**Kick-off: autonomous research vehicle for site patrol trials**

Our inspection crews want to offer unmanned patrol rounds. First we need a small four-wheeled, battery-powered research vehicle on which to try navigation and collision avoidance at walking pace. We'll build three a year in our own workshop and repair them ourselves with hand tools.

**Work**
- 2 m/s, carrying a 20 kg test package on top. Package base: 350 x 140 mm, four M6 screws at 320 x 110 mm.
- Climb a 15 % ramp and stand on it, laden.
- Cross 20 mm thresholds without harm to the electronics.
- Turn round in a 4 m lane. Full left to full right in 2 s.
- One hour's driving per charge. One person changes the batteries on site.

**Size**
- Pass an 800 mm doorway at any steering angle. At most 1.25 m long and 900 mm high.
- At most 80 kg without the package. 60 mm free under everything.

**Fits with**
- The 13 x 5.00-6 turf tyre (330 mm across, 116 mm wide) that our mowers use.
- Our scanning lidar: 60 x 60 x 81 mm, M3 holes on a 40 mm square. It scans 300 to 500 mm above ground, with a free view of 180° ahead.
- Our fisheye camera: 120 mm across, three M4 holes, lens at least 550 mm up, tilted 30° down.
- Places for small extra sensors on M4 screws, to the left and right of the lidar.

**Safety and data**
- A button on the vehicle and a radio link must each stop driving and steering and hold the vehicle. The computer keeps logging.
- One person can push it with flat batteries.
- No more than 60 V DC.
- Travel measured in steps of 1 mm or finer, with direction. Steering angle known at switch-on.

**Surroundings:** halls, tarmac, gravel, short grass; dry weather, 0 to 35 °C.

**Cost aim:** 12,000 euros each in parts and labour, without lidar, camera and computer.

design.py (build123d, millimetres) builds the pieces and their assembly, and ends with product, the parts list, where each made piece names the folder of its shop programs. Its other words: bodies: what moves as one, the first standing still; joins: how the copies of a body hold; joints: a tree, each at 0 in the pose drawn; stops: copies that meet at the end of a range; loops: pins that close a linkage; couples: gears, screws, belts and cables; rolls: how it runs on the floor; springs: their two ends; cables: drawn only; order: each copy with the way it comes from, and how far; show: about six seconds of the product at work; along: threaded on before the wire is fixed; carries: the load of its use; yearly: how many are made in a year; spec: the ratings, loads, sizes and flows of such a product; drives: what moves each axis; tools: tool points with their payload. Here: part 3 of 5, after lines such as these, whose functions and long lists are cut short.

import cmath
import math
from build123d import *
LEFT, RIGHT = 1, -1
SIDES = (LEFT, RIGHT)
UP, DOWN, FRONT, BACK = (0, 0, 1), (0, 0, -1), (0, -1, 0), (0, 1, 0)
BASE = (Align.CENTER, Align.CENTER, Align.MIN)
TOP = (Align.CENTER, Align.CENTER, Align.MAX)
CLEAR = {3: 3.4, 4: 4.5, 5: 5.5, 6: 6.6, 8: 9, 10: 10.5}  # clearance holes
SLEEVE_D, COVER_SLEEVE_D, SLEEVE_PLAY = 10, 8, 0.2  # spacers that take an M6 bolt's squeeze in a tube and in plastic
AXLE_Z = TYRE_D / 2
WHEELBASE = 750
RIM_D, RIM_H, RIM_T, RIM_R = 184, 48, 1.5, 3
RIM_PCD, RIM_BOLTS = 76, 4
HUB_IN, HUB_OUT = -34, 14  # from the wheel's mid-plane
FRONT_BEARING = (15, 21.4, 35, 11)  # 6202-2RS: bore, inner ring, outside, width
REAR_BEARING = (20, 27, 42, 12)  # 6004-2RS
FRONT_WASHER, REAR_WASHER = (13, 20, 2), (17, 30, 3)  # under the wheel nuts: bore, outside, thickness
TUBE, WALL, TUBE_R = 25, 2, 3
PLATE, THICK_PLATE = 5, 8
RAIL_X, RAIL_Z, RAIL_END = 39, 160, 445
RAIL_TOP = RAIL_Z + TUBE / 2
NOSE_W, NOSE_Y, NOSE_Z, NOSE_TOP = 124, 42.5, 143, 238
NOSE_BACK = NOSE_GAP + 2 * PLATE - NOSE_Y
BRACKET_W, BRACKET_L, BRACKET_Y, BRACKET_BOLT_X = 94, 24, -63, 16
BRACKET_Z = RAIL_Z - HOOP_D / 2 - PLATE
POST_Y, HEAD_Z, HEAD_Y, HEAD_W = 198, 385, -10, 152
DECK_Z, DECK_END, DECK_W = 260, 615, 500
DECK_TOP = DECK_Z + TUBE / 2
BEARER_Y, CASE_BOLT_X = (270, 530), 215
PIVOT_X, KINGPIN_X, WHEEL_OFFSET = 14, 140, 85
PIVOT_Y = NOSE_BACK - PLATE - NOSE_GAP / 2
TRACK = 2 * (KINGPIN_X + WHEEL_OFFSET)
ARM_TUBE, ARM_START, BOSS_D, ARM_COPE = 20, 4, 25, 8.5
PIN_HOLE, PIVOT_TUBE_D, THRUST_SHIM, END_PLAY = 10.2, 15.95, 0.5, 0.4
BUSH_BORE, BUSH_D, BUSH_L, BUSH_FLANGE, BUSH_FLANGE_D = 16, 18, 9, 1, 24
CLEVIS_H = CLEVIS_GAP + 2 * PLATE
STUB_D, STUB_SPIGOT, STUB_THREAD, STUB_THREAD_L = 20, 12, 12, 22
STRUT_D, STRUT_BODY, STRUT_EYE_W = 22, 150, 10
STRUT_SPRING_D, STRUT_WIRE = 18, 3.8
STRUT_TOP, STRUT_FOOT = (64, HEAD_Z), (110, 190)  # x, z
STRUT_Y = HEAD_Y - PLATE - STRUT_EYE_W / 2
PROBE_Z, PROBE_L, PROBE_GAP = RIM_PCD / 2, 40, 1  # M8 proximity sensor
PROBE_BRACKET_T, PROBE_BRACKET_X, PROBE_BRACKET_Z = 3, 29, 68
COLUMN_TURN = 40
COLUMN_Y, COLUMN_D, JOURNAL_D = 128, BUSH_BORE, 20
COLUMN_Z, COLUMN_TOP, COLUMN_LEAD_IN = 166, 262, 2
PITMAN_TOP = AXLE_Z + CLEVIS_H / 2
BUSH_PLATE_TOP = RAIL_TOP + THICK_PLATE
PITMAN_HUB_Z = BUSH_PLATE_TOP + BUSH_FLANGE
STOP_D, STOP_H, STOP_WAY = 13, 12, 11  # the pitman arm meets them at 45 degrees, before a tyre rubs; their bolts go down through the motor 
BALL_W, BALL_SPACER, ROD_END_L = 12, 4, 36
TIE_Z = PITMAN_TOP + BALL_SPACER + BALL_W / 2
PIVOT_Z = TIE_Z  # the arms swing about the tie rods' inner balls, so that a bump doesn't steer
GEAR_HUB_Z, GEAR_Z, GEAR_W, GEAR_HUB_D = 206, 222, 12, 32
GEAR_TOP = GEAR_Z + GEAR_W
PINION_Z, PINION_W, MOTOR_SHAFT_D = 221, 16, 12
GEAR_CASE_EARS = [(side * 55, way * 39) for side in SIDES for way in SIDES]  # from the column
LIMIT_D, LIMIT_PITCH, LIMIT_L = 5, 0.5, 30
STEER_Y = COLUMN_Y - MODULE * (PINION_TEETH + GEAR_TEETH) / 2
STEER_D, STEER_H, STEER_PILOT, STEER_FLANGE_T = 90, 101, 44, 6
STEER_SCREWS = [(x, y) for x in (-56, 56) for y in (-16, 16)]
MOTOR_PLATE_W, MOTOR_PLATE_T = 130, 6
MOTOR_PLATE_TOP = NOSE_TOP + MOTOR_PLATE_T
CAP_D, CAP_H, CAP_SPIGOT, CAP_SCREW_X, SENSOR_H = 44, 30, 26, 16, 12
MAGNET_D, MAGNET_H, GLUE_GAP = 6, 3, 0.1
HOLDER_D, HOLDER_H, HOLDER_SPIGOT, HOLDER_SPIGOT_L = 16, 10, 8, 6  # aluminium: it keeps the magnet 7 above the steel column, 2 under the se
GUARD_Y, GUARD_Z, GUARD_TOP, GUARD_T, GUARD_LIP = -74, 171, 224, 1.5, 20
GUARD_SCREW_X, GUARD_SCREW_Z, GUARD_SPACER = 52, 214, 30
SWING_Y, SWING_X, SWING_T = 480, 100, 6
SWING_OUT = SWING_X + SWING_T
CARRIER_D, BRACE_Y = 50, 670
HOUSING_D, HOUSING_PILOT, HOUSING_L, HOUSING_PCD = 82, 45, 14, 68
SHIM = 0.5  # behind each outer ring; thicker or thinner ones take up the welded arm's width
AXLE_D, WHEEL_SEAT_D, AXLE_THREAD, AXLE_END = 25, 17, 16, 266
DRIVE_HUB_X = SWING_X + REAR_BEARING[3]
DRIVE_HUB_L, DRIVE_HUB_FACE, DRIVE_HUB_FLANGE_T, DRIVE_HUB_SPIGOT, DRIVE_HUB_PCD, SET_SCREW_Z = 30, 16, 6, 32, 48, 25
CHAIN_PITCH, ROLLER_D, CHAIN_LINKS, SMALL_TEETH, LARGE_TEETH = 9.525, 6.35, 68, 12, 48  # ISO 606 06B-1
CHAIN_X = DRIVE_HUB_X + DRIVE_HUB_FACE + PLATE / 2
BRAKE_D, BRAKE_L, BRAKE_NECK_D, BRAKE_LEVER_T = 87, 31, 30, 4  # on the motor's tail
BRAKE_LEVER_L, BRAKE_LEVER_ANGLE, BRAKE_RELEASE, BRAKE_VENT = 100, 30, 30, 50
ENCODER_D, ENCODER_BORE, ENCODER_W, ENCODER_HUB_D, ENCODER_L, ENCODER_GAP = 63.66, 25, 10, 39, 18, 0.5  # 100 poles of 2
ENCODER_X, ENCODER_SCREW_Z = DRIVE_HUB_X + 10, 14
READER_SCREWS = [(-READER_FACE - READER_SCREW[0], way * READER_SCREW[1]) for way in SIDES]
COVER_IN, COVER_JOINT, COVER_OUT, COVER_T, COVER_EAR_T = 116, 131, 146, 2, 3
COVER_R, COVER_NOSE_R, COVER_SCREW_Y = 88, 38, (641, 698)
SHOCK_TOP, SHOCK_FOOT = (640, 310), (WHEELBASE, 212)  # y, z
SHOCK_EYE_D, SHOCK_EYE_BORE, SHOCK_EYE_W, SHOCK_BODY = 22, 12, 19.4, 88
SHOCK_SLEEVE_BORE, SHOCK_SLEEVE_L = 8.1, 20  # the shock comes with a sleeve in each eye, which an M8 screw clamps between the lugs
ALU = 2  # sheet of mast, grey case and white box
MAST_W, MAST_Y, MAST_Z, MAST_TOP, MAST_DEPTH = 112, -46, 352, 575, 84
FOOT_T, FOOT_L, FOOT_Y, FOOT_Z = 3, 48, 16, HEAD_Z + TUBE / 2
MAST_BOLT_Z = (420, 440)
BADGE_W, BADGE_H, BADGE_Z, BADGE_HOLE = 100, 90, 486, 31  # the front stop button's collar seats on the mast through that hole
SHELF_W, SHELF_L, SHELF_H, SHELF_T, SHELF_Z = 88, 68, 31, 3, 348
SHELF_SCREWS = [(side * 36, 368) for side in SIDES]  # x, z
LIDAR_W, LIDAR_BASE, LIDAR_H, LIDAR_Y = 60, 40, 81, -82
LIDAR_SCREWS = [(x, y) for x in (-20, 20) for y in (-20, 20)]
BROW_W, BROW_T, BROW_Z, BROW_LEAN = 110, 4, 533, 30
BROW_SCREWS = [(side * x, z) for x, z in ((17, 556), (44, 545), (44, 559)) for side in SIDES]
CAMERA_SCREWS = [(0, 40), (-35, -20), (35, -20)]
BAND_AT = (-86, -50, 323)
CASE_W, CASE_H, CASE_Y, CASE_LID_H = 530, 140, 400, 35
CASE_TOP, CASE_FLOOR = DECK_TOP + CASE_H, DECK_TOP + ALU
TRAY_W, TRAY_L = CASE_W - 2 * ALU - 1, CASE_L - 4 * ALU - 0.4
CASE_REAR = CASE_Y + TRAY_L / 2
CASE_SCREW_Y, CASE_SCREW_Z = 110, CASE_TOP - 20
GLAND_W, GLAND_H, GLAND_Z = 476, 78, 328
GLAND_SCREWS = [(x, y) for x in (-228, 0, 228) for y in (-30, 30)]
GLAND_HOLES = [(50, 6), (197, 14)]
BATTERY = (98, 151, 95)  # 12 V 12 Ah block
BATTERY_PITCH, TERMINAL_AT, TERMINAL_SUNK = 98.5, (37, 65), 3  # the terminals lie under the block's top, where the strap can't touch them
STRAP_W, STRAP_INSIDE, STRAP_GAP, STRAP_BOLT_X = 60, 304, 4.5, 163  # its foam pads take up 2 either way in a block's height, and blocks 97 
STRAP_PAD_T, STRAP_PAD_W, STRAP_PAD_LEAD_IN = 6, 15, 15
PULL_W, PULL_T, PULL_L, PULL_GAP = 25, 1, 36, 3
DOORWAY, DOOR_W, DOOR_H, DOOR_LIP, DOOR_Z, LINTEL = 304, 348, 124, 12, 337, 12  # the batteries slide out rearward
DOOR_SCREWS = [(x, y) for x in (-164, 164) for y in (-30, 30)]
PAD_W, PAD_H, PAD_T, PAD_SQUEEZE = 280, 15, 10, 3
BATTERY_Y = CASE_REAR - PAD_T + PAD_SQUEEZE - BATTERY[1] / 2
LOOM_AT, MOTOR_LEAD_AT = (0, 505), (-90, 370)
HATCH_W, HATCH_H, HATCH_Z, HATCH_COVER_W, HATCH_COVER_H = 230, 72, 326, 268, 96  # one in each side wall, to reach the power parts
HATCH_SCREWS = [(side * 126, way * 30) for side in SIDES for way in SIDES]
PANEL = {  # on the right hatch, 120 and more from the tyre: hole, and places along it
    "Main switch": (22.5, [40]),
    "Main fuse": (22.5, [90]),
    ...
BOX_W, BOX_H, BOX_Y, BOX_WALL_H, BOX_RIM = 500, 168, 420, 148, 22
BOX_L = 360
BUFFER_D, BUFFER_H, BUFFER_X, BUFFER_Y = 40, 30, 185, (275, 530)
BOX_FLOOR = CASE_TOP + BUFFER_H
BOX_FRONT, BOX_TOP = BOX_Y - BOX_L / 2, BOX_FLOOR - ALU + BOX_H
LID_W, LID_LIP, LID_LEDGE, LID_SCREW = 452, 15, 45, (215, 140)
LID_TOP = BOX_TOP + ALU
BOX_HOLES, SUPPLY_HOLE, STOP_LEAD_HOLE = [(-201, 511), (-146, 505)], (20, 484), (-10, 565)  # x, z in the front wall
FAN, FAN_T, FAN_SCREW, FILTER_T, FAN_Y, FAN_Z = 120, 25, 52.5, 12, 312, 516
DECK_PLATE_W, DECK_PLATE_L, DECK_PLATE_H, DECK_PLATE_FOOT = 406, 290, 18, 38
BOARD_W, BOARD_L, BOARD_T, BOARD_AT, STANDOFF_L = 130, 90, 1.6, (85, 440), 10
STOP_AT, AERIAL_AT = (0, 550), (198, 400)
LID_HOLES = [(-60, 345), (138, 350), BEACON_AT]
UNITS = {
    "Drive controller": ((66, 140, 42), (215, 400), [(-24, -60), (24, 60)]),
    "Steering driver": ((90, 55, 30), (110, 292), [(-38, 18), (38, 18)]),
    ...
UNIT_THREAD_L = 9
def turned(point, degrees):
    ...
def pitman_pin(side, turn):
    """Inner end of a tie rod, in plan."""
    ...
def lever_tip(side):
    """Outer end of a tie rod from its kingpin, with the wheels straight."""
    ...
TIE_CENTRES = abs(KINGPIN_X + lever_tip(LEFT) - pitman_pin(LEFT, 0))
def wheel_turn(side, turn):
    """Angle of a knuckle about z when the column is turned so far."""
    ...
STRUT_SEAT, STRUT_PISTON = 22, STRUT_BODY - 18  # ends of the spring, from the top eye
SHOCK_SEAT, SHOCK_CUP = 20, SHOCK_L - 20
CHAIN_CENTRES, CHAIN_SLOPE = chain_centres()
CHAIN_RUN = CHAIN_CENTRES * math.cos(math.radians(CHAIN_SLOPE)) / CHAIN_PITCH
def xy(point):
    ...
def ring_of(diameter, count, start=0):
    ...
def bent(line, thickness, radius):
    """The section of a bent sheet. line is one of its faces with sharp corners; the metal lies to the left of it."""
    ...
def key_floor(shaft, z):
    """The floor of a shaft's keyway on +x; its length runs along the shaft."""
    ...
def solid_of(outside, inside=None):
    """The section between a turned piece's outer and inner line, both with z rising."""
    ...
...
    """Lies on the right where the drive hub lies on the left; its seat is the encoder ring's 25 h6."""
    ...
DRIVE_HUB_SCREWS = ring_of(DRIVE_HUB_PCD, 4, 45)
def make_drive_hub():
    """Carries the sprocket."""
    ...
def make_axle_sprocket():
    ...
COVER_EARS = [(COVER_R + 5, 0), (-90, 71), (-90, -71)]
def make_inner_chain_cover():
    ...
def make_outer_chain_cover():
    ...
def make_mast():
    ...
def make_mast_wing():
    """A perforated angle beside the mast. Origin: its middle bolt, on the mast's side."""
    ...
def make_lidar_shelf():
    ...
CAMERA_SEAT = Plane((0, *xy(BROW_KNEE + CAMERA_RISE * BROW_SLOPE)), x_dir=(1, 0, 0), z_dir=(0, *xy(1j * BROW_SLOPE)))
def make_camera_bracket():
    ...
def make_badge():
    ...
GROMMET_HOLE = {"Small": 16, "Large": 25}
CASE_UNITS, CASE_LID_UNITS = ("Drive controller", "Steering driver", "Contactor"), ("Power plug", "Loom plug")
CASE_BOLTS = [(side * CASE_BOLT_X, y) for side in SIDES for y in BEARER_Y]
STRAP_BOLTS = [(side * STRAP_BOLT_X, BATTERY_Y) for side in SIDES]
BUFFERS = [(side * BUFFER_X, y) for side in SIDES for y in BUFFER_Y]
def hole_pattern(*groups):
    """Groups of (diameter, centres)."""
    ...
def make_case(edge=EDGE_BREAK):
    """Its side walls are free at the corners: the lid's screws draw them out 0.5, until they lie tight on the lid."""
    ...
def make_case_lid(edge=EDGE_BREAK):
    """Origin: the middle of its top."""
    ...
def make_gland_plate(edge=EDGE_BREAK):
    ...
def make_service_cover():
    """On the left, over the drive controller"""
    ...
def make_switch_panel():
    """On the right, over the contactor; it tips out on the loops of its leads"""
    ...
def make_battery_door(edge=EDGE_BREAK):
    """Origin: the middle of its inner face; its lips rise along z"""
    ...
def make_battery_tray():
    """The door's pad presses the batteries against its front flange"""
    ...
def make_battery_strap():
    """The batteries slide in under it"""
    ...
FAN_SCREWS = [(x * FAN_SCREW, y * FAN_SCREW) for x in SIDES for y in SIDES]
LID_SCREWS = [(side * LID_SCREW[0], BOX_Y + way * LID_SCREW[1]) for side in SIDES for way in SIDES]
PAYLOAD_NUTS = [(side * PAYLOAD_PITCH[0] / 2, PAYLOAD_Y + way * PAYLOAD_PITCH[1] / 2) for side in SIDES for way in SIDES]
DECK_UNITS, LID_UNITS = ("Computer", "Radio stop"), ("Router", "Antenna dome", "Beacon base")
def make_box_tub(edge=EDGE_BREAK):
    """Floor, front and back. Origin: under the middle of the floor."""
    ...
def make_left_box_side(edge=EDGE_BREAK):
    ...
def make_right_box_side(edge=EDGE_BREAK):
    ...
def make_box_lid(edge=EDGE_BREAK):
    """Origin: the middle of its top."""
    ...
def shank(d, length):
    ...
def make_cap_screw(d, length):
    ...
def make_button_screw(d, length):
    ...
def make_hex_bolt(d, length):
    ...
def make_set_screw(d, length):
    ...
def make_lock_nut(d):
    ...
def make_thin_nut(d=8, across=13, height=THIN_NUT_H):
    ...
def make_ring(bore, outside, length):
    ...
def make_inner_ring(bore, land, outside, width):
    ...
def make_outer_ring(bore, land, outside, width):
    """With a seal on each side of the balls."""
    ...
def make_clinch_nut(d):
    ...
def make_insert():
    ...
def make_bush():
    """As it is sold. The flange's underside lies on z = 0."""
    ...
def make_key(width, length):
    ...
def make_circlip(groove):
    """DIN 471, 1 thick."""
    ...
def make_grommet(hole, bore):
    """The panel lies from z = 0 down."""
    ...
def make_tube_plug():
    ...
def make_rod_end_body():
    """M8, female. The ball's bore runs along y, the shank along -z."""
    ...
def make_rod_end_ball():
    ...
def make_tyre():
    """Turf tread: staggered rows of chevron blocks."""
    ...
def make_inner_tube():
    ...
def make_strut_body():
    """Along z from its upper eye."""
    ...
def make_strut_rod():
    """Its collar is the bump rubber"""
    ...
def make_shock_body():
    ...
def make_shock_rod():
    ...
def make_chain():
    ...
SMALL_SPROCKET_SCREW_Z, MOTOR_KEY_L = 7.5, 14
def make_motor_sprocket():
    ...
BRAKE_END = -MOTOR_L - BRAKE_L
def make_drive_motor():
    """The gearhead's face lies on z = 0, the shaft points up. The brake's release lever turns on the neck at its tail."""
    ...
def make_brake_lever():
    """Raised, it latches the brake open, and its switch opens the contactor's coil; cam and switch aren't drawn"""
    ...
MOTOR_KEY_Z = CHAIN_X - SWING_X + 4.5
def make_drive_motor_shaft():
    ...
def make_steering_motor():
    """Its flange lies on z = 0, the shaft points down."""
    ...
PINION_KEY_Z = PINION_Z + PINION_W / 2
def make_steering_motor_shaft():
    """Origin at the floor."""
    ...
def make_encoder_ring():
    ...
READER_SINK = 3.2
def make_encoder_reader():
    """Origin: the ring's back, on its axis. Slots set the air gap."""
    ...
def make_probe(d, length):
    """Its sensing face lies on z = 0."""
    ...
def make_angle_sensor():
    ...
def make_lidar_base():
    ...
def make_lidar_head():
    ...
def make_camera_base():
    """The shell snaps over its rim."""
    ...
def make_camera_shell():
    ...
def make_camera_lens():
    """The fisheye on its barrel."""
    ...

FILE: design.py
def make_cable_band():
    with BuildPart() as band:
        with BuildSketch():
            SlotOverall(30, 10)
            SlotOverall(26, 6, mode=Mode.SUBTRACT)
        extrude(amount=10.5, both=True)
    return band.part


TERMINAL_D, TERMINAL_WELL = 8, 10


def make_battery():
    with BuildPart() as battery:
        with BuildSketch():
            RectangleRounded(*BATTERY[:2], 3)
        extrude(amount=BATTERY[2])
        chamfer(battery.edges().filter_by(Plane.XY), 1.5)
        with Locations(*[(side * TERMINAL_AT[0], TERMINAL_AT[1], BATTERY[2] - TERMINAL_WELL) for side in SIDES]):
            Box(26, 22, TERMINAL_WELL, align=BASE, mode=Mode.SUBTRACT)
            Cylinder(TERMINAL_D / 2, TERMINAL_WELL - TERMINAL_SUNK, align=BASE)  # with its M5 screw and ring lug
    return battery.part


def make_pull_tab():
    """Stuck on a block's top, it hangs down behind it. Origin: the top's rear edge."""
    with BuildPart() as tab:
        with BuildSketch(Plane.YZ):
            add(bent([(-PULL_L, 0), (PULL_GAP, 0), (PULL_GAP, -PULL_L)], PULL_T, 2))
        extrude(amount=PULL_W / 2, both=True)
    return tab.part


def make_strap_pad():
    """As it is cut, on the slant at its rear; the blocks squeeze it. Its back lies on x = 0."""
    end = STRAP_W / 2
    with BuildPart() as pad:
        with BuildSketch():
            Polygon((0, -end), (0, end), (-1, end), (-STRAP_PAD_T, end - STRAP_PAD_LEAD_IN), (-STRAP_PAD_T, -end), align=None)
        extrude(amount=STRAP_PAD_W / 2, both=True)
    return pad.part


def make_battery_pad():
    """As it is sold; the door squeezes it."""
    with BuildPart() as pad:
        Box(PAD_W, PAD_H, PAD_T, align=TOP)
    return pad.part


FUSE_HOLDERS = {"Main fuse": (22, 45), "Charging fuse": (12, 30), "Branch fuse": (12, 30)}  # thread, depth behind the panel


def make_fuse_holder(name):
    """It bears on the panel's back at z = 0; its cap unscrews from outside."""
    d, depth = FUSE_HOLDERS[name]
    r = d / 2
    with BuildPart() as holder:
        revolve(solid_of([(r, -depth), (r, -2.5), (r + 2, -2.5), (r + 2, 0), (r, 0), (r, 9), (r - 1, 9), (r - 1, 22)]), Axis.Z)
        with Locations(*[(side * (r + 1) / 2, 0, -depth) for side in SIDES]):
            Cylinder(r / 4, 5, align=TOP)  # terminals
    return holder.part


def unit_holes(name):
    with BuildSketch() as holes:
        with Locations(*UNITS[name][2]):
            Circle(4 / 2)  # tapped M4
    return holes.sketch


def make_module(name, fins=0):
    """A boxed unit, with cooling fins along its y if it has any."""
    width, length, height = UNITS[name][0]
    with BuildPart() as module:
        with BuildSketch():
            RectangleRounded(width, length, 3)
        extrude(amount=height)
        chamfer(module.edges().group_by(Axis.Z)[-1], 1)
        if fins:
            with Locations((0, 0, height)):
                with GridLocations((width - 12) / fins, 0, fins, 1):
                    Box(0.6 * (width - 12) / fins, length, 10, align=TOP, mode=Mode.SUBTRACT)
        extrude(unit_holes(name), amount=UNIT_THREAD_L, mode=Mode.SUBTRACT)
    return module.part


def make_contactor():
    width, length, height = UNITS["Contactor"][0]
    with BuildPart() as contactor:
        Box(width, length, 12, align=BASE)
        Cylinder(width / 2 - 2, height - 10, align=BASE)
        with GridLocations(22, 0, 2, 1):
            Cylinder(3, height, align=BASE)  # terminal studs
        extrude(unit_holes("Contactor"), amount=UNIT_THREAD_L, mode=Mode.SUBTRACT)
    return contactor.part


def make_loom_plug():
    """A right-angled plug in its housing, which reaches down over the lid's edge."""
    width, length, height = UNITS["Loom plug"][0]
    with BuildPart() as plug:
        Box(width, length, height - 12, align=BASE)
        with Locations((0, 7 - length / 2, 0)):
            Box(width, 14, 18, align=TOP)
        with Locations((0, 8 - length / 2, 0)):
            Cylinder(7, height, align=BASE)
        extrude(unit_holes("Loom plug"), amount=UNIT_THREAD_L, mode=Mode.SUBTRACT)
    return plug.part


def make_antenna_dome():
    d, _, height = UNITS["Antenna dome"][0]
    with BuildPart() as dome:
        with BuildSketch(Plane.XZ):
            with BuildLine():
                Polyline((0, height), (0, 0), (d / 2, 0), (d / 2, 9), (d / 2 - 6, 14))
                TangentArc((0, height), (d / 2 - 6, 14), tangent=(1, 0))
            make_face()
        revolve(axis=Axis.Z)
        extrude(unit_holes("Antenna dome"), amount=UNIT_THREAD_L, mode=Mode.SUBTRACT)
    return dome.part


BEACON_D, BEACON_H = 62, 54
BEACON_COLLAR = [(25, 0), (25, 4), (25.6, 4), (25, 7)]  # the lens snaps over it


def make_beacon_base():
    d, _, height = UNITS["Beacon base"][0]
    with BuildPart() as base:
        revolve(solid_of([(d / 2, 0), (d / 2, 46), (d / 2 - 9, 70), (BEACON_D / 2 + 2, 100), (BEACON_D / 2 - 3, height), *[(r, z + height) for r, z in BEACON_COLLAR]]), Axis.Z)
        Cylinder(22, height - 10, align=BASE, mode=Mode.SUBTRACT)
        extrude(unit_holes("Beacon base"), amount=UNIT_THREAD_L, mode=Mode.SUBTRACT)
    return base.part


def make_beacon_lens():
    with BuildPart() as lens:
        Cylinder(BEACON_D / 2, BEACON_H, align=BASE)
        fillet(lens.edges().group_by(Axis.Z)[-1], 18)
        revolve(solid_of([*BEACON_COLLAR, (BEACON_COLLAR[0][0], BEACON_H - 14)]), Axis.Z, mode=Mode.SUBTRACT)
    return lens.part


AERIAL_H = 136


def make_aerial():
    with BuildPart() as aerial:
        revolve(solid_of([*shank(6, 12), (6, 0), (6, 14), (3.5, 20), (2.5, AERIAL_H - 2), (1.5, AERIAL_H)]), Axis.Z)
    return aerial.part


def make_fan():
    with BuildPart() as fan:
        with BuildSketch():
            RectangleRounded(FAN, FAN, 7)
            add(hole_pattern((FAN - 4, [(0, 0)]), (CLEAR[4], FAN_SCREWS)), mode=Mode.SUBTRACT)
        extrude(amount=FAN_T)
        with PolarLocations(0, 2, 45, 180):
            Box(FAN - 2, 4, 3, align=BASE)
        Cylinder(21, FAN_T - 1, align=BASE)
        with PolarLocations(37, 7):
            with Locations(Location((0, 0, 14), (35, 0, 0))):
                Box(36, 26, 1.5)
    return fan.part


def make_fan_filter():
    with BuildPart() as guard:
        with BuildSketch():
            RectangleRounded(FAN, FAN, 7)
            add(hole_pattern((CLEAR[4], FAN_SCREWS)), mode=Mode.SUBTRACT)
            with GridLocations(0, 10, 1, 9):
                SlotOverall(92, 6, mode=Mode.SUBTRACT)
        extrude(amount=FILTER_T)
        Cylinder(FAN / 2 - 3, FILTER_T - 3, align=BASE, mode=Mode.SUBTRACT)
    return guard.part


BUFFER_PLATE = 11  # with its tapped boss


def make_buffer_rubber():
    with BuildPart() as rubber:
        with Locations((0, 0, 2)):
            Cylinder(BUFFER_D / 2, BUFFER_H - 4, align=BASE)
        with Locations((0, 0, 0), (0, 0, BUFFER_H)):
            Cylinder(6.5, 2 * BUFFER_PLATE, mode=Mode.SUBTRACT)
    return rubber.part


def make_buffer_plate():
    with BuildPart() as plate:
        revolve(solid_of([(BUFFER_D / 2, 0), (BUFFER_D / 2, 2), (6.5, 2), (6.5, BUFFER_PLATE)], [(4, 0), (4, BUFFER_PLATE)]), Axis.Z)
    return plate.part


SEAL_H, SEAL_SQUEEZE = BOX_TOP + ALU - LID_LIP - BOX_FLOOR - BOX_WALL_H, 2


def make_edge_seal():
    """A U on the edge of the sheet, which is the origin. The lid's lip presses its sponge bead from 7 to 5; it keeps out dust, not water."""
    with BuildPart() as seal:
        with BuildSketch(Plane.YZ):
            with Locations((0, -6)):
                RectangleRounded(6, 8, 1, align=(Align.CENTER, Align.MIN))
            RectangleRounded(10, SEAL_H + SEAL_SQUEEZE, 2, align=(Align.CENTER, Align.MIN))
            Rectangle(ALU, 6, align=(Align.CENTER, Align.MAX), mode=Mode.SUBTRACT)
        extrude(amount=LID_W / 2 - 1, both=True)
    return seal.part


def make_stop_body():
    """The collar seats on the panel at z = 0."""
    with BuildPart() as body:
        revolve(solid_of([(11, -13), (11, 0), (14.75, 0), (14.75, 10), (13.75, 11)]), Axis.Z)
        with Locations((0, 0, 5)):
            Cylinder(9.1, 6, align=BASE, mode=Mode.SUBTRACT)
    return body.part


def make_stop_head():
    with BuildPart() as head:
        revolve(solid_of([(9, 10), (9, 20), (20, 20), (20, 39)]), Axis.Z)
        fillet(head.edges().group_by(Axis.Z)[-1], 9)
    return head.part


def make_stop_contacts():
    with BuildPart() as contacts:
        with Locations((0, 0, -13)):
            Box(30, 38, 34, align=TOP)
    return contacts.part


def make_switch_body():
    """It bears on the panel's back at z = 0."""
    with BuildPart() as body:
        revolve(solid_of([(22, -30), (22, 0), (11, 0), (11, 12)]), Axis.Z)
        with Locations(*[(side * 12, 0, -30) for side in SIDES]):
            Cylinder(4, 12, align=TOP)  # terminal studs
        Cylinder(6.1, 12, align=BASE, mode=Mode.SUBTRACT)
    return body.part


def make_switch_key():
    with BuildPart() as key:
        Cylinder(6, 20, align=BASE)
        with BuildSketch(Plane.XZ):
            with Locations((0, 27)):
                RectangleRounded(34, 18, 5)
        extrude(amount=3, both=True)
    return key.part


def make_socket():
    """GX16 with female contacts, so that nothing live can be touched; it bears on the panel's back at z = 0."""
    with BuildPart() as socket:
        revolve(solid_of([(8, -12), (8, -2.5), (9.5, -2.5), (9.5, 0), (8, 0), (8, 11.5)]), Axis.Z)
        with Locations((0, 0, 2)):
            with PolarLocations(3.8, 3):
                Cylinder(1, 10, align=BASE, mode=Mode.SUBTRACT)
    return socket.part


# Places
def facing(at, normal, x_dir=None):
    return Location(Plane(at, x_dir=x_dir or ((0, 1, 0) if abs(normal[0]) > 0.9 else (1, 0, 0)), z_dir=normal))


def outward(side):
    return (side, 0, 0)


FLIP = Rot(180, 0, 0)
COLUMN = Pos(0, COLUMN_Y, 0) * Rot(0, 0, COLUMN_TURN)
PINION = Pos(0, STEER_Y, 0) * Rot(0, 0, 90)
ARM = {side: Pos(side * PIVOT_X, 0, AXLE_Z) * Rot(0, 90 - side * 90, 0) for side in SIDES}
KNUCKLE = {side: Pos(side * KINGPIN_X, 0, AXLE_Z) * Rot(0, 0, wheel_turn(side, COLUMN_TURN)) for side in SIDES}
STUB = {side: KNUCKLE[side] * facing((0, 0, 0), outward(side)) for side in SIDES}
FRONT_WHEEL = {side: STUB[side] * Pos(0, 0, WHEEL_OFFSET) * Rot(0, 0, 20 if side == RIGHT else -70) for side in SIDES}
SWING = facing((0, WHEELBASE, AXLE_Z), outward(LEFT))
SWING_SIDE = {LEFT: SWING, RIGHT: SWING * FLIP}
AXLE_PHASE = (90 + CHAIN_SLOPE + CHAIN_RUN % 1 * 360 / LARGE_TEETH) % (360 / LARGE_TEETH)
AXLE = {LEFT: SWING * Rot(0, 0, AXLE_PHASE), RIGHT: SWING * Rot(0, 0, AXLE_PHASE) * FLIP}
DRIVE_HUB = AXLE[LEFT] * Pos(0, 0, DRIVE_HUB_X)
REAR_WHEEL = {side: AXLE[side] * Pos(0, 0, TRACK / 2) for side in SIDES}
WHEELS = [*FRONT_WHEEL.values(), *REAR_WHEEL.values()]
MOTOR = SWING * Pos(-CHAIN_CENTRES, 0, SWING_X)
MOTOR_SHAFT = MOTOR * Rot(0, 0, CHAIN_SLOPE)
MOTOR_SPROCKET = MOTOR_SHAFT * Pos(0, 0, CHAIN_X - SWING_X)
BRAKE_LEVER = MOTOR * Pos(0, 0, BRAKE_END - BRAKE_LEVER_T / 2) * Rot(0, 0, BRAKE_LEVER_ANGLE)
ENCODER_RING, ENCODER_READER = (place[RIGHT] * Pos(0, 0, ENCODER_X) for place in (AXLE, SWING_SIDE))
ENCODER_SCREWS = [ENCODER_RING * facing((0, 0, ENCODER_SCREW_Z), way) * Pos(0, 0, ENCODER_BORE / 2 + 6) for way in (outward(LEFT), BACK)]
STRUT_TOPS = {side: Vector(side * STRUT_TOP[0], STRUT_Y, STRUT_TOP[1]) for side in SIDES}
STRUT_FEET = {side: Vector(side * STRUT_FOOT[0], STRUT_Y, STRUT_FOOT[1]) for side in SIDES}
STRUT = {side: Location(Plane(STRUT_TOPS[side], x_dir=BACK, z_dir=STRUT_FEET[side] - STRUT_TOPS[side])) for side in SIDES}

STRUT_EYES = [*STRUT_TOPS.values(), *STRUT_FEET.values()]
SHOCK_EYES = [Vector(0, *SHOCK_TOP), Vector(0, *SHOCK_FOOT)]
SHOCK = Location(Plane(SHOCK_EYES[0], x_dir=(1, 0, 0), z_dir=SHOCK_EYES[1] - SHOCK_EYES[0]))
INNER_BALL = {side: Vector(*xy(pitman_pin(side, COLUMN_TURN)), TIE_Z) for side in SIDES}
OUTER_BALL = {side: Vector(*xy(side * KINGPIN_X + turned(lever_tip(side), wheel_turn(side, COLUMN_TURN))), TIE_Z) for side in SIDES}
BALLS = [ball[side] for side in SIDES for ball in (INNER_BALL, OUTER_BALL)]
TIE_WAY = {side: (OUTER_BALL[side] - INNER_BALL[side]).normalized() for side in SIDES}
TIE = {side: Location(Plane((INNER_BALL[side] + OUTER_BALL[side]) / 2, x_dir=Vector(UP).cross(TIE_WAY[side]), z_dir=TIE_WAY[side])) for side in SIDES}
ROD_ENDS = [TIE[side] * end * Pos(0, 0, TIE_CENTRES / 2) for side in SIDES for end in (FLIP, Pos())]
BOLT_TIP = WHEEL_OFFSET + RIM_T - 25  # of the rim bolts, from the kingpin
LIMIT_SENSORS = [Pos(x, y + COLUMN_Y, GEAR_TOP + PROBE_GAP) for x, y in LIMIT_AT]
WHEEL_SENSOR = STUB[RIGHT] * Pos(0, -PROBE_Z, BOLT_TIP - PROBE_GAP) * FLIP
MAST = Pos(0, MAST_Y, 0)
CAMERA = MAST * Location(CAMERA_SEAT)
LIDAR = Pos(0, LIDAR_Y, SHELF_Z + SHELF_T)
GLAND_PLATE = facing((0, CASE_Y - TRAY_L / 2, GLAND_Z), FRONT)
HATCH = {side: facing((side * TRAY_W / 2, CASE_Y, HATCH_Z), outward(side)) for side in SIDES}
MAIN_SWITCH, MAIN_FUSE, CHARGE_FUSE, LOGIC_FUSE, STEERING_FUSE, CHARGE_SOCKET = (HATCH[RIGHT] * Pos(x, 0, 0) for _, places in PANEL.values() for x in places)
BATTERIES = [Pos(k * BATTERY_PITCH, BATTERY_Y, CASE_FLOOR + ALU) for k in (-1, 0, 1)]
DOOR = facing((0, CASE_REAR, DOOR_Z), BACK)
FRONT_HOLES = [facing((x, BOX_FRONT + ALU, z), FRONT) for x, z in (*BOX_HOLES, SUPPLY_HOLE, STOP_LEAD_HOLE)]  # sensors, camera, supply, front stop button
CASE_HOLES = [*[GLAND_PLATE * Pos(x, y, ALU) for x, y in GLAND_HOLES], Pos(*MOTOR_LEAD_AT, DECK_TOP) * FLIP]
FAN_SEAT = facing((ALU - BOX_W / 2, FAN_Y, FAN_Z), outward(LEFT))
DECK_PLATE_TOP = BOX_FLOOR + ALU + DECK_PLATE_H
BOARD_Z = DECK_PLATE_TOP - ALU + STANDOFF_L
STOP_BUTTON = Pos(*STOP_AT, LID_TOP)
FRONT_STOP = facing((0, MAST_Y, BADGE_Z), FRONT)
STOP_BUTTONS = [STOP_BUTTON, FRONT_STOP]
SEATS = {  # where each unit stands, and the thickness of its panel
    **{name: (Pos(*UNITS[name][1], CASE_FLOOR), ALU) for name in CASE_UNITS},
    **{name: (Pos(*UNITS[name][1], CASE_TOP), ALU) for name in CASE_LID_UNITS},
    **{name: (Pos(*UNITS[name][1], DECK_PLATE_TOP), ALU) for name in DECK_UNITS},
    "Front converter": (facing((0, BOX_FRONT + ALU, 0), FRONT) * Pos(*UNITS["Front converter"][1]), ALU),
    "Side converter": (facing((BOX_W / 2, 0, 0), outward(LEFT)) * Pos(*UNITS["Side converter"][1]), ALU),
    **{name: (Pos(*UNITS[name][1], LID_TOP), ALU) for name in LID_UNITS},
}
UNIT_SCREWS = [(name, seat * Pos(x, y, -panel) * FLIP) for name, (seat, panel) in SEATS.items() for x, y in UNITS[name][2]]


def boss_ends(place, length):
    return [place * end * Pos(0, 0, length / 2) for end in (Pos(), FLIP)]


SLEEVES = [facing((side * PIVOT_X, PIVOT_Y, PIVOT_Z), BACK) for side in SIDES]
KINGPIN_BOSSES = [Pos(side * KINGPIN_X, 0, AXLE_Z) for side in SIDES]
SWING_BOSS = facing((0, SWING_Y, AXLE_Z), outward(LEFT))
PIVOT_AXES = [*SLEEVES, *KINGPIN_BOSSES, SWING_BOSS]
BUSHES, THRUST_SHIMS = ([end for place, length in zip(PIVOT_AXES, [arm] * 2 + [kingpin] * 2 + [swing]) for end in boss_ends(place, length)]
                        for arm, kingpin, swing in ((SLEEVE_L, KINGPIN_BOSS_L, SWING_BOSS_L), (ARM_PIVOT_L, KINGPIN_TUBE_L, SWING_TUBE_L)))
ARM_PINS = [facing((side * PIVOT_X, -NOSE_Y, PIVOT_Z), FRONT) for side in SIDES]
KINGPINS = [KNUCKLE[side] * Pos(0, 0, CLEVIS_H / 2) for side in SIDES]
SWING_PIN = SWING_BOSS * Pos(0, 0, SWING_OUT)
GUSSETS = [facing((side * PIVOT_X, way * (ARM_TUBE + PLATE) / 2, PIVOT_Z), (0, -side, 0), outward(side)) for side in SIDES for way in SIDES]
STOP_BOLTS = [Pos(side * RAIL_X, COLUMN_Y, BUSH_PLATE_TOP + STOP_H) for side in SIDES]
GEAR_CASE_SEATS = [Pos(x, y + COLUMN_Y, NOSE_TOP) for x, y in GEAR_CASE_EARS]
COVER_SEATS = [SWING * Pos(y - WHEELBASE, 0, COVER_IN + COVER_T) for y in COVER_SCREW_Y]
STRUT_PINS = [facing(eye + Vector(0, STRUT_EYE_W / 2 - STRUT_SLEEVE_L, 0), FRONT) for eye in STRUT_EYES]
SHOCK_BOLTS = [facing(eye + Vector(SHOCK_SLEEVE_L / 2 + PLATE, 0, 0), outward(LEFT)) for eye in SHOCK_EYES]
MAST_BOLTS = [facing((side * (MAST_W / 2 + ALU), FOOT_Y, z), outward(side)) for side in SIDES for z in MAST_BOLT_Z]
MAST_SCREWS = [(facing((x, MAST_Y, z), FRONT), sheet) for screws, sheet in ((SHELF_SCREWS, SHELF_T), (BROW_SCREWS, BROW_T)) for x, z in screws]
CASE_SCREWS = [facing((side * CASE_W / 2, CASE_Y + way * CASE_SCREW_Y, CASE_SCREW_Z), outward(side)) for side in SIDES for way in SIDES]
FAN_BOLTS = [FAN_SEAT * Pos(x, y, -ALU - FILTER_T) * FLIP for x, y in FAN_SCREWS]
EAR_SCREWS = [SWING * Pos(x, y, COVER_JOINT + COVER_EAR_T) for x, y in COVER_EARS]


def behind(screws, grip):
    """Places of the nuts on those screws."""
    return [screw * Pos(0, 0, -grip) * FLIP for screw in screws]


def copies(piece, places):
    return [place * piece for place in places]


if __name__ == "__main__":
    key_5x20, plug = make_key(5, COLUMN_KEY_L), make_tube_plug()
    assembly = Compound(children=[
        Pos(0, 0, AXLE_Z) * make_nose(),  # Nose-1
        Pos(0, -NOSE_Y, RAIL_Z) * make_hoop(),  # Hoop-1
        Pos(0, BRACKET_Y, BRACKET_Z) * make_nose_bracket(),  # Nose bracket-1
        *copies(make_lower_rail(), [facing((side * RAIL_X, NOSE_BACK, RAIL_Z), BACK, outward(RIGHT)) for side in SIDES]),  # Lower rail
        *copies(make_post(), [Pos(side * RAIL_X, POST_Y, RAIL_TOP) * Rot(0, 0, 180) for side in SIDES]),  # Post
        *copies(make_rear_post(), [Pos(side * RAIL_X, RAIL_END - TUBE / 2 - 8, RAIL_TOP) for side in SIDES]),  # Rear post
        *copies(make_head_rail(), [facing((side * RAIL_X, HEAD_Y, HEAD_Z), BACK) for side in SIDES]),  # Head rail
        *copies(make_deck_rail(), [facing((side * RAIL_X, POST_Y + TUBE / 2, DECK_Z), BACK) for side in SIDES]),  # Deck rail
        *copies(make_rung(), [facing((-RUNG_L / 2, y, DECK_Z), outward(LEFT)) for y in (*BEARER_Y, DECK_END - TUBE / 2)]),  # Rung
        *copies(make_bearer(), [facing((side * (RAIL_X + TUBE / 2), y, DECK_Z), outward(side), (0, -side, 0)) for side in SIDES for y in BEARER_Y]),  # Bearer
        Pos(0, COLUMN_Y, NOSE_TOP) * make_motor_plate(),  # Motor plate-1
        facing((0, HEAD_Y, HEAD_Z), FRONT) * make_head_plate(),  # Head plate-1
        Pos(0, FOOT_Y, FOOT_Z) * make_mast_foot(),  # Mast foot-1
        facing((0, RAIL_END, AXLE_Z), BACK) * make_bulkhead(),  # Bulkhead-1
        SWING_BOSS * make_swing_boss(),  # Swing boss-1
        *copies(make_upper_shock_lug(), [facing((x, DECK_END - TUBE / 2, DECK_TOP), outward(LEFT)) for x in (SHOCK_SLEEVE_L / 2, -SHOCK_SLEEVE_L / 2 - PLATE)]),  # Upper shock lug
        *copies(plug, [facing((side * DECK_W / 2, y, DECK_Z), outward(side)) for side in SIDES for y in BEARER_Y]
                + [facing((side * RAIL_X, y, z), BACK) for y, z in ((DECK_END, DECK_Z), (POST_Y + TUBE / 2, HEAD_Z)) for side in SIDES]),  # Tube plug

        *copies(make_arm_tube(), ARM.values()),  # Arm tube
        *copies(make_arm_sleeve(), SLEEVES),  # Arm sleeve
        *copies(make_kingpin_boss(), KINGPIN_BOSSES),  # Kingpin boss
        *copies(make_arm_gusset(), GUSSETS),  # Arm gusset
        *copies(make_strut_tab(), [facing(foot + Vector(0, STRUT_EYE_W / 2 + PLATE, 0), FRONT) for foot in STRUT_FEET.values()]),  # Strut tab
        *copies(make_bush(), BUSHES),  # Pivot bush
        *copies(make_arm_pivot_tube(), SLEEVES),  # Arm pivot tube
        *copies(make_kingpin_tube(), KINGPIN_BOSSES),  # Kingpin tube
        SWING_BOSS * make_swing_tube(),  # Swing tube-1
        *copies(make_ring(PIN_HOLE, BUSH_FLANGE_D, THRUST_SHIM), THRUST_SHIMS),  # Thrust shim
        *copies(make_cap_screw(10, 85), ARM_PINS),  # Arm pin
        *copies(make_cap_screw(10, 70), KINGPINS),  # Kingpin
        SWING_PIN * make_cap_screw(10, 230),  # Swing pin-1
        *copies(make_lock_nut(10), behind(ARM_PINS, NOSE_Y + NOSE_BACK) + behind(KINGPINS, CLEVIS_H) + behind([SWING_PIN], 2 * SWING_OUT)),  # Pin nut
        *copies(make_strut_body(), STRUT.values()),  # Strut body
        *copies(make_strut_rod(), STRUT.values()),  # Strut rod
        *copies(make_ring(STRUT_SPRING_D - 2 * STRUT_WIRE, STRUT_SPRING_D, STRUT_PISTON - STRUT_SEAT), [STRUT[side] * Pos(0, 0, STRUT_SEAT) for side in SIDES]),  # Strut spring
        *copies(make_strut_sleeve(), [pin * FLIP for pin in STRUT_PINS]),  # Strut sleeve
        *copies(make_cap_screw(8, 30), STRUT_PINS),  # Strut pin
        *copies(make_lock_nut(8), behind(STRUT_PINS, STRUT_SLEEVE_L + PLATE)),  # Strut nut
        KNUCKLE[LEFT] * make_left_clevis(),  # Left clevis-1
        KNUCKLE[RIGHT] * make_right_clevis(),  # Right clevis-1
        *copies(make_stub_axle(), STUB.values()),  # Stub axle
        KNUCKLE[RIGHT] * Rot(0, 0, 180) * make_sensor_bracket(),  # Sensor bracket-1

        *copies(make_front_hub(), FRONT_WHEEL.values()),  # Front hub
        *copies(make_inner_ring(*FRONT_BEARING), [wheel * Pos(0, 0, z) for wheel in FRONT_WHEEL.values() for z in (HUB_IN, HUB_OUT - FRONT_BEARING[3])]),  # Front inner ring
        *copies(make_outer_ring(*FRONT_BEARING), [wheel * Pos(0, 0, z) for wheel in FRONT_WHEEL.values() for z in (HUB_IN, HUB_OUT - FRONT_BEARING[3])]),  # Front outer ring
        *copies(make_bearing_spacer(), [wheel * Pos(0, 0, HUB_IN + FRONT_BEARING[3]) for wheel in FRONT_WHEEL.values()]),  # Bearing spacer
        *copies(make_ring(*FRONT_WASHER), [wheel * Pos(0, 0, HUB_OUT) for wheel in FRONT_WHEEL.values()]),  # Front wheel washer
        *copies(make_lock_nut(STUB_THREAD), [wheel * Pos(0, 0, HUB_OUT + FRONT_WASHER[2]) for wheel in FRONT_WHEEL.values()]),  # Front wheel nut
        *copies(make_outer_dish(), WHEELS),  # Outer dish
        *copies(make_inner_dish(), [wheel * FLIP for wheel in WHEELS]),  # Inner dish
        *copies(make_tyre(), WHEELS),  # Tyre
        *copies(make_inner_tube(), WHEELS),  # Inner tube
        *copies(make_hex_bolt(8, 25), [wheel * Pos(x, y, RIM_T) for wheel in WHEELS for x, y in ring_of(RIM_PCD, RIM_BOLTS)]),  # Rim bolt
        *copies(make_lock_nut(8), [wheel * Pos(x, y, HUB_BACK) * FLIP for wheel in WHEELS for x, y in ring_of(RIM_PCD, RIM_BOLTS)]),  # Rim nut

        Pos(0, COLUMN_Y, RAIL_TOP) * make_bush_plate(),  # Bush plate-1
        Pos(0, COLUMN_Y, BUSH_PLATE_TOP) * make_bush(),  # Column bush-1
        *copies(make_steering_stop(), [Pos(side * RAIL_X, COLUMN_Y, BUSH_PLATE_TOP) for side in SIDES]),  # Steering stop
        *copies(make_crush_sleeve(), [*[Pos(side * RAIL_X, COLUMN_Y, RAIL_TOP - TUBE) for side in SIDES], *[Pos(x, y, DECK_TOP) * FLIP for x, y in CASE_BOLTS]]),  # Crush sleeve
        *copies(make_cap_screw(6, 60), STOP_BOLTS),  # Stop bolt
        *copies(make_lock_nut(6), behind(STOP_BOLTS, TUBE + THICK_PLATE + STOP_H)),  # Stop nut
        COLUMN * make_column(),  # Column-1
        COLUMN * Pos(0, 0, PITMAN_TOP - THICK_PLATE) * make_pitman_arm(),  # Pitman arm-1
        COLUMN * Pos(0, 0, PITMAN_HUB_Z) * make_pitman_hub(),  # Pitman hub-1
        COLUMN * Pos(0, 0, GEAR_Z) * make_steering_gear(),  # Steering gear-1
        Pos(0, COLUMN_Y, NOSE_TOP) * make_gear_case(),  # Gear case-1
        *copies(make_insert(), GEAR_CASE_SEATS),  # Gear case insert
        *copies(make_button_screw(4, 12), [seat * Pos(0, 0, MOTOR_PLATE_T) for seat in GEAR_CASE_SEATS]),  # Gear case screw
        *copies(key_5x20, [COLUMN * Location(key_floor(COLUMN_D, z)) for z in COLUMN_KEYS]),  # Column key
        COLUMN * Pos(0, 0, COLUMN_GROOVE[1] + 0.05) * make_circlip(COLUMN_GROOVE[0]),  # Column circlip-1
        COLUMN * Pos(0, 0, COLUMN_TOP) * make_magnet_holder(),  # Magnet holder-1
        COLUMN * Pos(0, 0, COLUMN_TOP + HOLDER_H - MAGNET_H) * make_ring(0, MAGNET_D, MAGNET_H),  # Column magnet-1
        Pos(0, COLUMN_Y, MOTOR_PLATE_TOP) * make_column_bearing(),  # Column bearing-1
        Pos(0, COLUMN_Y, MOTOR_PLATE_TOP + CAP_H) * make_angle_sensor(),  # Angle sensor-1
        *copies(make_cap_screw(4, 50), [Pos(side * CAP_SCREW_X, COLUMN_Y, MOTOR_PLATE_TOP + CAP_H + SENSOR_H) for side in SIDES]),  # Angle sensor screw
        Pos(0, STEER_Y, MOTOR_PLATE_TOP) * make_steering_motor(),  # Steering motor-1
        PINION * make_steering_motor_shaft(),  # Steering motor shaft-1
        PINION * Pos(0, 0, PINION_Z) * make_steering_pinion(),  # Steering pinion-1
        PINION * Pos(0, 0, PINION_Z - 1.05) * make_circlip(11.5),  # Pinion circlip-1
        *copies(make_key(4, MOTOR_KEY_L), [PINION * Location(key_floor(MOTOR_SHAFT_D, PINION_KEY_Z)), MOTOR_SHAFT * Location(key_floor(MOTOR_SHAFT_D, MOTOR_KEY_Z))]),  # Motor key
        *copies(make_cap_screw(6, 12), [Pos(x, y + STEER_Y, MOTOR_PLATE_TOP + STEER_FLANGE_T) for x, y in STEER_SCREWS]),  # Steering motor screw
        *copies(make_probe(LIMIT_D, LIMIT_L), LIMIT_SENSORS),  # Limit sensor
        *copies(make_thin_nut(LIMIT_D, 8, 2.5), [Pos(x, y + COLUMN_Y, MOTOR_PLATE_TOP) for x, y in LIMIT_AT]),  # Limit sensor nut
        WHEEL_SENSOR * make_probe(8, PROBE_L),  # Proximity sensor-1
        WHEEL_SENSOR * Pos(0, 0, BOLT_TIP - PROBE_GAP - PROBE_BRACKET_X) * make_thin_nut(),  # Sensor nut-1
        *copies(make_tie_rod(), TIE.values()),  # Tie rod
        *copies(make_rod_end_body(), ROD_ENDS),  # Rod end
        *copies(make_rod_end_ball(), map(Pos, BALLS)),  # Rod end ball
        *copies(make_thin_nut(), behind(ROD_ENDS, ROD_END_L)),  # Tie rod nut
        *copies(make_ring(8.2, 11, BALL_SPACER), [Pos(ball.X, ball.Y, PITMAN_TOP) for ball in BALLS]),  # Ball spacer
        *copies(make_cap_screw(8, 25), [Pos(ball) * Pos(0, 0, BALL_W / 2) for ball in INNER_BALL.values()]),  # Pitman screw
        *copies(make_cap_screw(8, 35), [Pos(ball) * Pos(0, 0, BALL_W / 2) for ball in OUTER_BALL.values()]),  # Lever bolt
        *copies(make_lock_nut(8), [Pos(ball.X, ball.Y, PITMAN_TOP - PLATE) * FLIP for ball in OUTER_BALL.values()]),  # Lever nut
        Pos(0, GUARD_Y, GUARD_Z) * make_gear_guard(),  # Gear guard-1
        *copies(make_ring(6.4, 10, GUARD_Z - BRACKET_Z - PLATE), [Pos(side * BRACKET_BOLT_X, BRACKET_Y, BRACKET_Z + PLATE) for side in SIDES]),  # Guard foot
        *copies(make_cap_screw(6, 45), [Pos(side * BRACKET_BOLT_X, BRACKET_Y, GUARD_Z + GUARD_T) for side in SIDES]),  # Guard bolt
        *copies(make_lock_nut(6), [Pos(side * BRACKET_BOLT_X, BRACKET_Y, BRACKET_Z) * FLIP for side in SIDES]),  # Guard nut
        *copies(make_ring(5.3, 10, GUARD_SPACER), [facing((side * GUARD_SCREW_X, -NOSE_Y, GUARD_SCREW_Z), FRONT) for side in SIDES]),  # Guard spacer
        *copies(make_button_screw(5, 40), [facing((side * GUARD_SCREW_X, GUARD_Y, GUARD_SCREW_Z), FRONT) for side in SIDES]),  # Guard screw

        SWING * Pos(0, 0, SWING_X) * make_left_swing_plate(),  # Left swing plate-1
        SWING * Pos(0, 0, -SWING_OUT) * make_right_swing_plate(),  # Right swing plate-1
        SWING * Pos(0, 0, -SWING_X) * make_carrier_tube(),  # Carrier tube-1
        SWING * Pos(BRACE_Y - WHEELBASE, 0, -SWING_X) * make_brace(),  # Brace-1
        *copies(make_lower_shock_lug(), [SWING * Pos(0, 0, z) for z in (SHOCK_SLEEVE_L / 2, -SHOCK_SLEEVE_L / 2 - PLATE)]),  # Lower shock lug
        *copies(make_bearing_housing(), [place * Pos(0, 0, SWING_X) for place in SWING_SIDE.values()]),  # Bearing housing
        *copies(make_cap_screw(6, 16), [place * Pos(x, y, SWING_X + HOUSING_L) for place in SWING_SIDE.values() for x, y in ring_of(HOUSING_PCD, 4, 45)]),  # Housing screw
        *copies(make_inner_ring(*REAR_BEARING), [place * Pos(0, 0, SWING_X) for place in AXLE.values()]),  # Rear inner ring
        *copies(make_outer_ring(*REAR_BEARING), [place * Pos(0, 0, SWING_X) for place in SWING_SIDE.values()]),  # Rear outer ring
        *copies(make_ring(30, REAR_BEARING[2], SHIM), [place * Pos(0, 0, DRIVE_HUB_X) for place in SWING_SIDE.values()]),  # Bearing shim
        AXLE[LEFT] * make_rear_axle(),  # Rear axle-1
        AXLE[LEFT] * Location(key_floor(*HUB_KEY[:2])) * make_key(6, HUB_KEY[2]),  # Hub key-1
        *copies(make_key(5, WHEEL_KEY[2]), [place * Location(key_floor(*WHEEL_KEY[:2])) for place in AXLE.values()]),  # Wheel key
        DRIVE_HUB * make_drive_hub(),  # Drive hub-1
        *copies(make_set_screw(5, 6), [DRIVE_HUB * facing((0, AXLE_R + 6, SET_SCREW_Z), BACK), MOTOR_SPROCKET * facing((0, MOTOR_SHAFT_D / 2 + 6, SMALL_SPROCKET_SCREW_Z), BACK)]),  # Set screw
        DRIVE_HUB * Pos(0, 0, DRIVE_HUB_FACE) * make_axle_sprocket(),  # Axle sprocket-1
        *copies(make_cap_screw(6, 12), [DRIVE_HUB * Pos(x, y, DRIVE_HUB_FACE + PLATE) for x, y in DRIVE_HUB_SCREWS]),  # Sprocket screw
        AXLE[RIGHT] * Pos(0, 0, DRIVE_HUB_X) * make_encoder_sleeve(),  # Encoder sleeve-1
        ENCODER_RING * make_encoder_ring(),  # Encoder ring-1
        *copies(make_set_screw(4, 6), ENCODER_SCREWS),  # Encoder screw
        ENCODER_READER * make_encoder_reader(),  # Encoder reader-1
        *copies(make_ring(3.2, 8, ENCODER_X - SWING_OUT), [ENCODER_READER * Pos(x, y) * FLIP for x, y in READER_SCREWS]),  # Reader spacer
        *copies(make_cap_screw(3, 30), [ENCODER_READER * Pos(x, y, ENCODER_W - READER_SINK) for x, y in READER_SCREWS]),  # Reader screw
        *copies(make_axle_spacer(), [place * Pos(0, 0, AXLE_SPACER_X) for place in AXLE.values()]),  # Axle spacer
        MOTOR * make_drive_motor(),  # Drive motor-1
        MOTOR_SHAFT * make_drive_motor_shaft(),  # Drive motor shaft-1
        BRAKE_LEVER * make_brake_lever(),  # Brake lever-1
        *copies(make_ring(6.4, 12, 1.6), [MOTOR * Pos(x, y, SWING_T) for x, y in MOTOR_SCREWS]),  # Motor washer
        *copies(make_hex_bolt(6, 16), [MOTOR * Pos(x, y, SWING_T + 1.6) for x, y in MOTOR_SCREWS]),  # Drive motor screw
        MOTOR_SPROCKET * make_motor_sprocket(),  # Motor sprocket-1
        SWING * Pos(-CHAIN_CENTRES, 0, CHAIN_X) * make_chain(),  # Chain-1
        SWING * Pos(0, 0, COVER_JOINT) * make_inner_chain_cover(),  # Inner chain cover-1
        SWING * Pos(0, 0, COVER_JOINT) * make_outer_chain_cover(),  # Outer chain cover-1
        *copies(make_ring(6.4, COVER_SLEEVE_D, COVER_IN + COVER_T - SWING_OUT), [seat * FLIP for seat in COVER_SEATS]),  # Cover sleeve
        *copies(make_ring(6.4, 12, 1.6), COVER_SEATS),  # Cover washer
        *copies(make_button_screw(6, 20), [seat * Pos(0, 0, 1.6) for seat in COVER_SEATS]),  # Cover screw
        *copies(make_button_screw(4, 12), EAR_SCREWS),  # Ear screw
        *copies(make_lock_nut(4), behind(EAR_SCREWS, 2 * COVER_EAR_T)),  # Ear nut
        *copies(make_rear_hub(), REAR_WHEEL.values()),  # Rear hub
        *copies(make_ring(*REAR_WASHER), [wheel * Pos(0, 0, HUB_OUT) for wheel in REAR_WHEEL.values()]),  # Rear wheel washer
        *copies(make_lock_nut(AXLE_THREAD), [wheel * Pos(0, 0, HUB_OUT + REAR_WASHER[2]) for wheel in REAR_WHEEL.values()]),  # Rear wheel nut
        SHOCK * make_shock_body(),  # Shock body-1
        SHOCK * make_shock_rod(),  # Shock rod-1
        SHOCK * Pos(0, 0, SHOCK_SEAT) * make_ring(32, 44, SHOCK_CUP - SHOCK_SEAT),  # Shock spring-1
        *copies(make_ring(SHOCK_SLEEVE_BORE, SHOCK_EYE_BORE - 0.06, SHOCK_SLEEVE_L), behind(SHOCK_BOLTS, PLATE)),  # Shock sleeve
        *copies(make_cap_screw(8, 45), SHOCK_BOLTS),  # Shock bolt
        *copies(make_lock_nut(8), behind(SHOCK_BOLTS, SHOCK_SLEEVE_L + 2 * PLATE)),  # Shock nut

        MAST * make_mast(),  # Mast-1
        *copies(make_mast_wing(), [Pos(side * MAST_W / 2, FOOT_Y, MAST_BOLT_Z[1]) * Rot(0, 90 - side * 90, 0) for side in SIDES]),  # Mast wing
        *copies(make_button_screw(6, 16), MAST_BOLTS),  # Mast bolt
        *copies(make_lock_nut(6), behind(MAST_BOLTS, 2 * ALU + FOOT_T)),  # Mast nut
        MAST * make_lidar_shelf(),  # Lidar shelf-1
        MAST * make_camera_bracket(),  # Camera bracket-1
        *copies(make_button_screw(5, 16), [hole * Pos(0, 0, sheet) for hole, sheet in MAST_SCREWS]),  # Bracket screw
        *copies(make_lock_nut(5), behind([hole for hole, _ in MAST_SCREWS], ALU)),  # Bracket nut

        facing((0, MAST_Y, BADGE_Z), FRONT) * make_badge(),  # Badge-1
        LIDAR * make_lidar_base(),  # Lidar base-1
        LIDAR * make_lidar_head(),  # Lidar head-1
        *copies(make_button_screw(3, 8), [LIDAR * Pos(x, y, -SHELF_T) * FLIP for x, y in LIDAR_SCREWS]),  # Lidar screw
        CAMERA * make_camera_base(),  # Camera base-1
        CAMERA * make_camera_shell(),  # Camera shell-1
        CAMERA * make_camera_lens(),  # Camera lens-1
        *copies(make_button_screw(4, 10), [CAMERA * Pos(x, y, -BROW_T) * FLIP for x, y in CAMERA_SCREWS]),  # Camera screw
        Pos(BAND_AT) * make_cable_band(),  # Cable band-1

        Pos(0, CASE_Y, DECK_TOP) * make_case(),  # Case-1
        Pos(0, CASE_Y, CASE_TOP) * make_case_lid(),  # Case lid-1
        *copies(make_button_screw(6, 40), [Pos(x, y, CASE_FLOOR) for x, y in CASE_BOLTS]),  # Case bolt
        *copies(make_lock_nut(6), [Pos(x, y, DECK_TOP - TUBE) * FLIP for x, y in CASE_BOLTS]),  # Case nut
        *copies(make_button_screw(5, 10), CASE_SCREWS),  # Case lid screw
        *copies(make_clinch_nut(5), behind(CASE_SCREWS, (CASE_W - TRAY_W) / 2 + ALU)),  # Case clinch nut
        GLAND_PLATE * make_gland_plate(),  # Gland plate-1
        *copies(make_button_screw(4, 8), [GLAND_PLATE * Pos(x, y, ALU) for x, y in GLAND_SCREWS]),  # Gland plate screw
        *copies(make_clinch_nut(4), [GLAND_PLATE * Pos(x, y, -ALU) * FLIP for x, y in GLAND_SCREWS]),  # Gland clinch nut
        HATCH[LEFT] * make_service_cover(),  # Service cover-1
        HATCH[RIGHT] * make_switch_panel(),  # Switch panel-1
        *copies(make_button_screw(4, 8), [hatch * Pos(x, y, ALU) for hatch in HATCH.values() for x, y in HATCH_SCREWS]),  # Hatch screw
        *copies(make_clinch_nut(4), [hatch * Pos(x, y, -ALU) * FLIP for hatch in HATCH.values() for x, y in HATCH_SCREWS]),  # Hatch clinch nut
        DOOR * make_battery_door(),  # Battery door-1
        DOOR * Pos(0, PAD_H, 0) * make_battery_pad(),  # Battery pad-1
        *copies(make_button_screw(5, 10), [DOOR * Pos(x, y, ALU) for x, y in DOOR_SCREWS]),  # Door screw
        *copies(make_clinch_nut(5), [DOOR * Pos(x, y, -ALU) * FLIP for x, y in DOOR_SCREWS]),  # Door clinch nut
        Pos(0, BATTERY_Y, CASE_FLOOR) * make_battery_tray(),  # Battery tray-1
        *copies(make_battery(), BATTERIES),  # Battery
        *copies(make_pull_tab(), [block * Pos(0, BATTERY[1] / 2, BATTERY[2]) for block in BATTERIES]),  # Pull tab
        Pos(0, BATTERY_Y, CASE_FLOOR + ALU) * make_battery_strap(),  # Battery strap-1
        *copies(make_strap_pad(), [BATTERIES[1] * Pos(side * STRAP_INSIDE / 2, 0, BATTERY[2] / 2) * Rot(0, 90 - side * 90, 0) for side in SIDES]
                + [block * Pos(0, 0, BATTERY[2] + STRAP_GAP) * Rot(0, -90, 0) for block in BATTERIES]),  # Strap pad
        *copies(make_cap_screw(6, 16), [Pos(x, y, CASE_FLOOR + 2 * ALU) for x, y in STRAP_BOLTS]),  # Strap bolt
        *copies(make_lock_nut(6), [Pos(x, y, DECK_TOP) * FLIP for x, y in STRAP_BOLTS]),  # Strap nut
        SEATS["Drive controller"][0] * make_module("Drive controller", fins=8),  # Drive controller-1
        SEATS["Steering driver"][0] * make_module("Steering driver", fins=10),  # Steering driver-1
        SEATS["Contactor"][0] * make_contactor(),  # Contactor-1
        SEATS["Power plug"][0] * make_module("Power plug"),  # Power plug-1
        SEATS["Loom plug"][0] * make_loom_plug(),  # Loom plug-1
        MAIN_SWITCH * make_switch_body(),  # Main switch-1
        MAIN_SWITCH * make_switch_key(),  # Main switch key-1
        MAIN_SWITCH * Pos(0, 0, ALU) * make_thin_nut(22, 28, 5),  # Main switch nut-1
        MAIN_FUSE * make_fuse_holder("Main fuse"),  # Main fuse-1
        MAIN_FUSE * Pos(0, 0, ALU) * make_thin_nut(22, 28, 5),  # Main fuse nut-1
        CHARGE_FUSE * make_fuse_holder("Charging fuse"),  # Charging fuse-1
        CHARGE_FUSE * Pos(0, 0, ALU) * make_thin_nut(12, 15, 3),  # Charging fuse nut-1
        *copies(make_fuse_holder("Branch fuse"), [LOGIC_FUSE, STEERING_FUSE]),  # Branch fuse
        *copies(make_thin_nut(12, 15, 3), [fuse * Pos(0, 0, ALU) for fuse in (LOGIC_FUSE, STEERING_FUSE)]),  # Branch fuse nut
        CHARGE_SOCKET * make_socket(),  # Charging socket-1
        CHARGE_SOCKET * Pos(0, 0, ALU) * make_thin_nut(16, 18, 2),  # Charging socket nut-1

        *copies(make_buffer_rubber(), [Pos(x, y, CASE_TOP) for x, y in BUFFERS]),  # Buffer
        *copies(make_buffer_plate(), [Pos(x, y, 0) * end for x, y in BUFFERS for end in (Pos(0, 0, CASE_TOP), Pos(0, 0, BOX_FLOOR) * FLIP)]),  # Buffer plate
        *copies(make_button_screw(8, 10), [Pos(x, y, CASE_TOP - ALU) * FLIP for x, y in BUFFERS]),  # Lower buffer screw
        *copies(make_button_screw(8, 12), [Pos(x, y, BOX_FLOOR + 2 * ALU) for x, y in BUFFERS]),  # Upper buffer screw
        Pos(0, BOX_Y, BOX_FLOOR) * make_box_tub(),  # Box tub-1
        Pos(BOX_W / 2, BOX_Y, BOX_FLOOR - ALU) * make_left_box_side(),  # Left box side-1
        Pos(-BOX_W / 2, BOX_Y, BOX_FLOOR - ALU) * make_right_box_side(),  # Right box side-1
        Pos(0, BOX_Y, LID_TOP) * make_box_lid(),  # Box lid-1
        *copies(make_clinch_nut(5), [Pos(x, y, BOX_TOP - ALU) * FLIP for x, y in LID_SCREWS]),  # Box clinch nut
        *copies(make_clinch_nut(6), [Pos(x, y, BOX_TOP) * FLIP for x, y in PAYLOAD_NUTS]),  # Payload nut
        *copies(make_button_screw(5, 10), [Pos(x, y, LID_TOP) for x, y in LID_SCREWS]),  # Box lid screw
        *copies(make_edge_seal(), [Pos(0, BOX_Y + way * (BOX_L - 3 * ALU) / 2, BOX_FLOOR + BOX_WALL_H) for way in SIDES]),  # Edge seal
        FRONT_HOLES[0] * make_grommet(GROMMET_HOLE["Small"], 12),  # Small grommet-1
        *copies(make_grommet(GROMMET_HOLE["Small"], 4.2), [FRONT_HOLES[1], *[Pos(x, y, LID_TOP) for x, y in LID_HOLES], FRONT_HOLES[3]]),  # Lead grommet
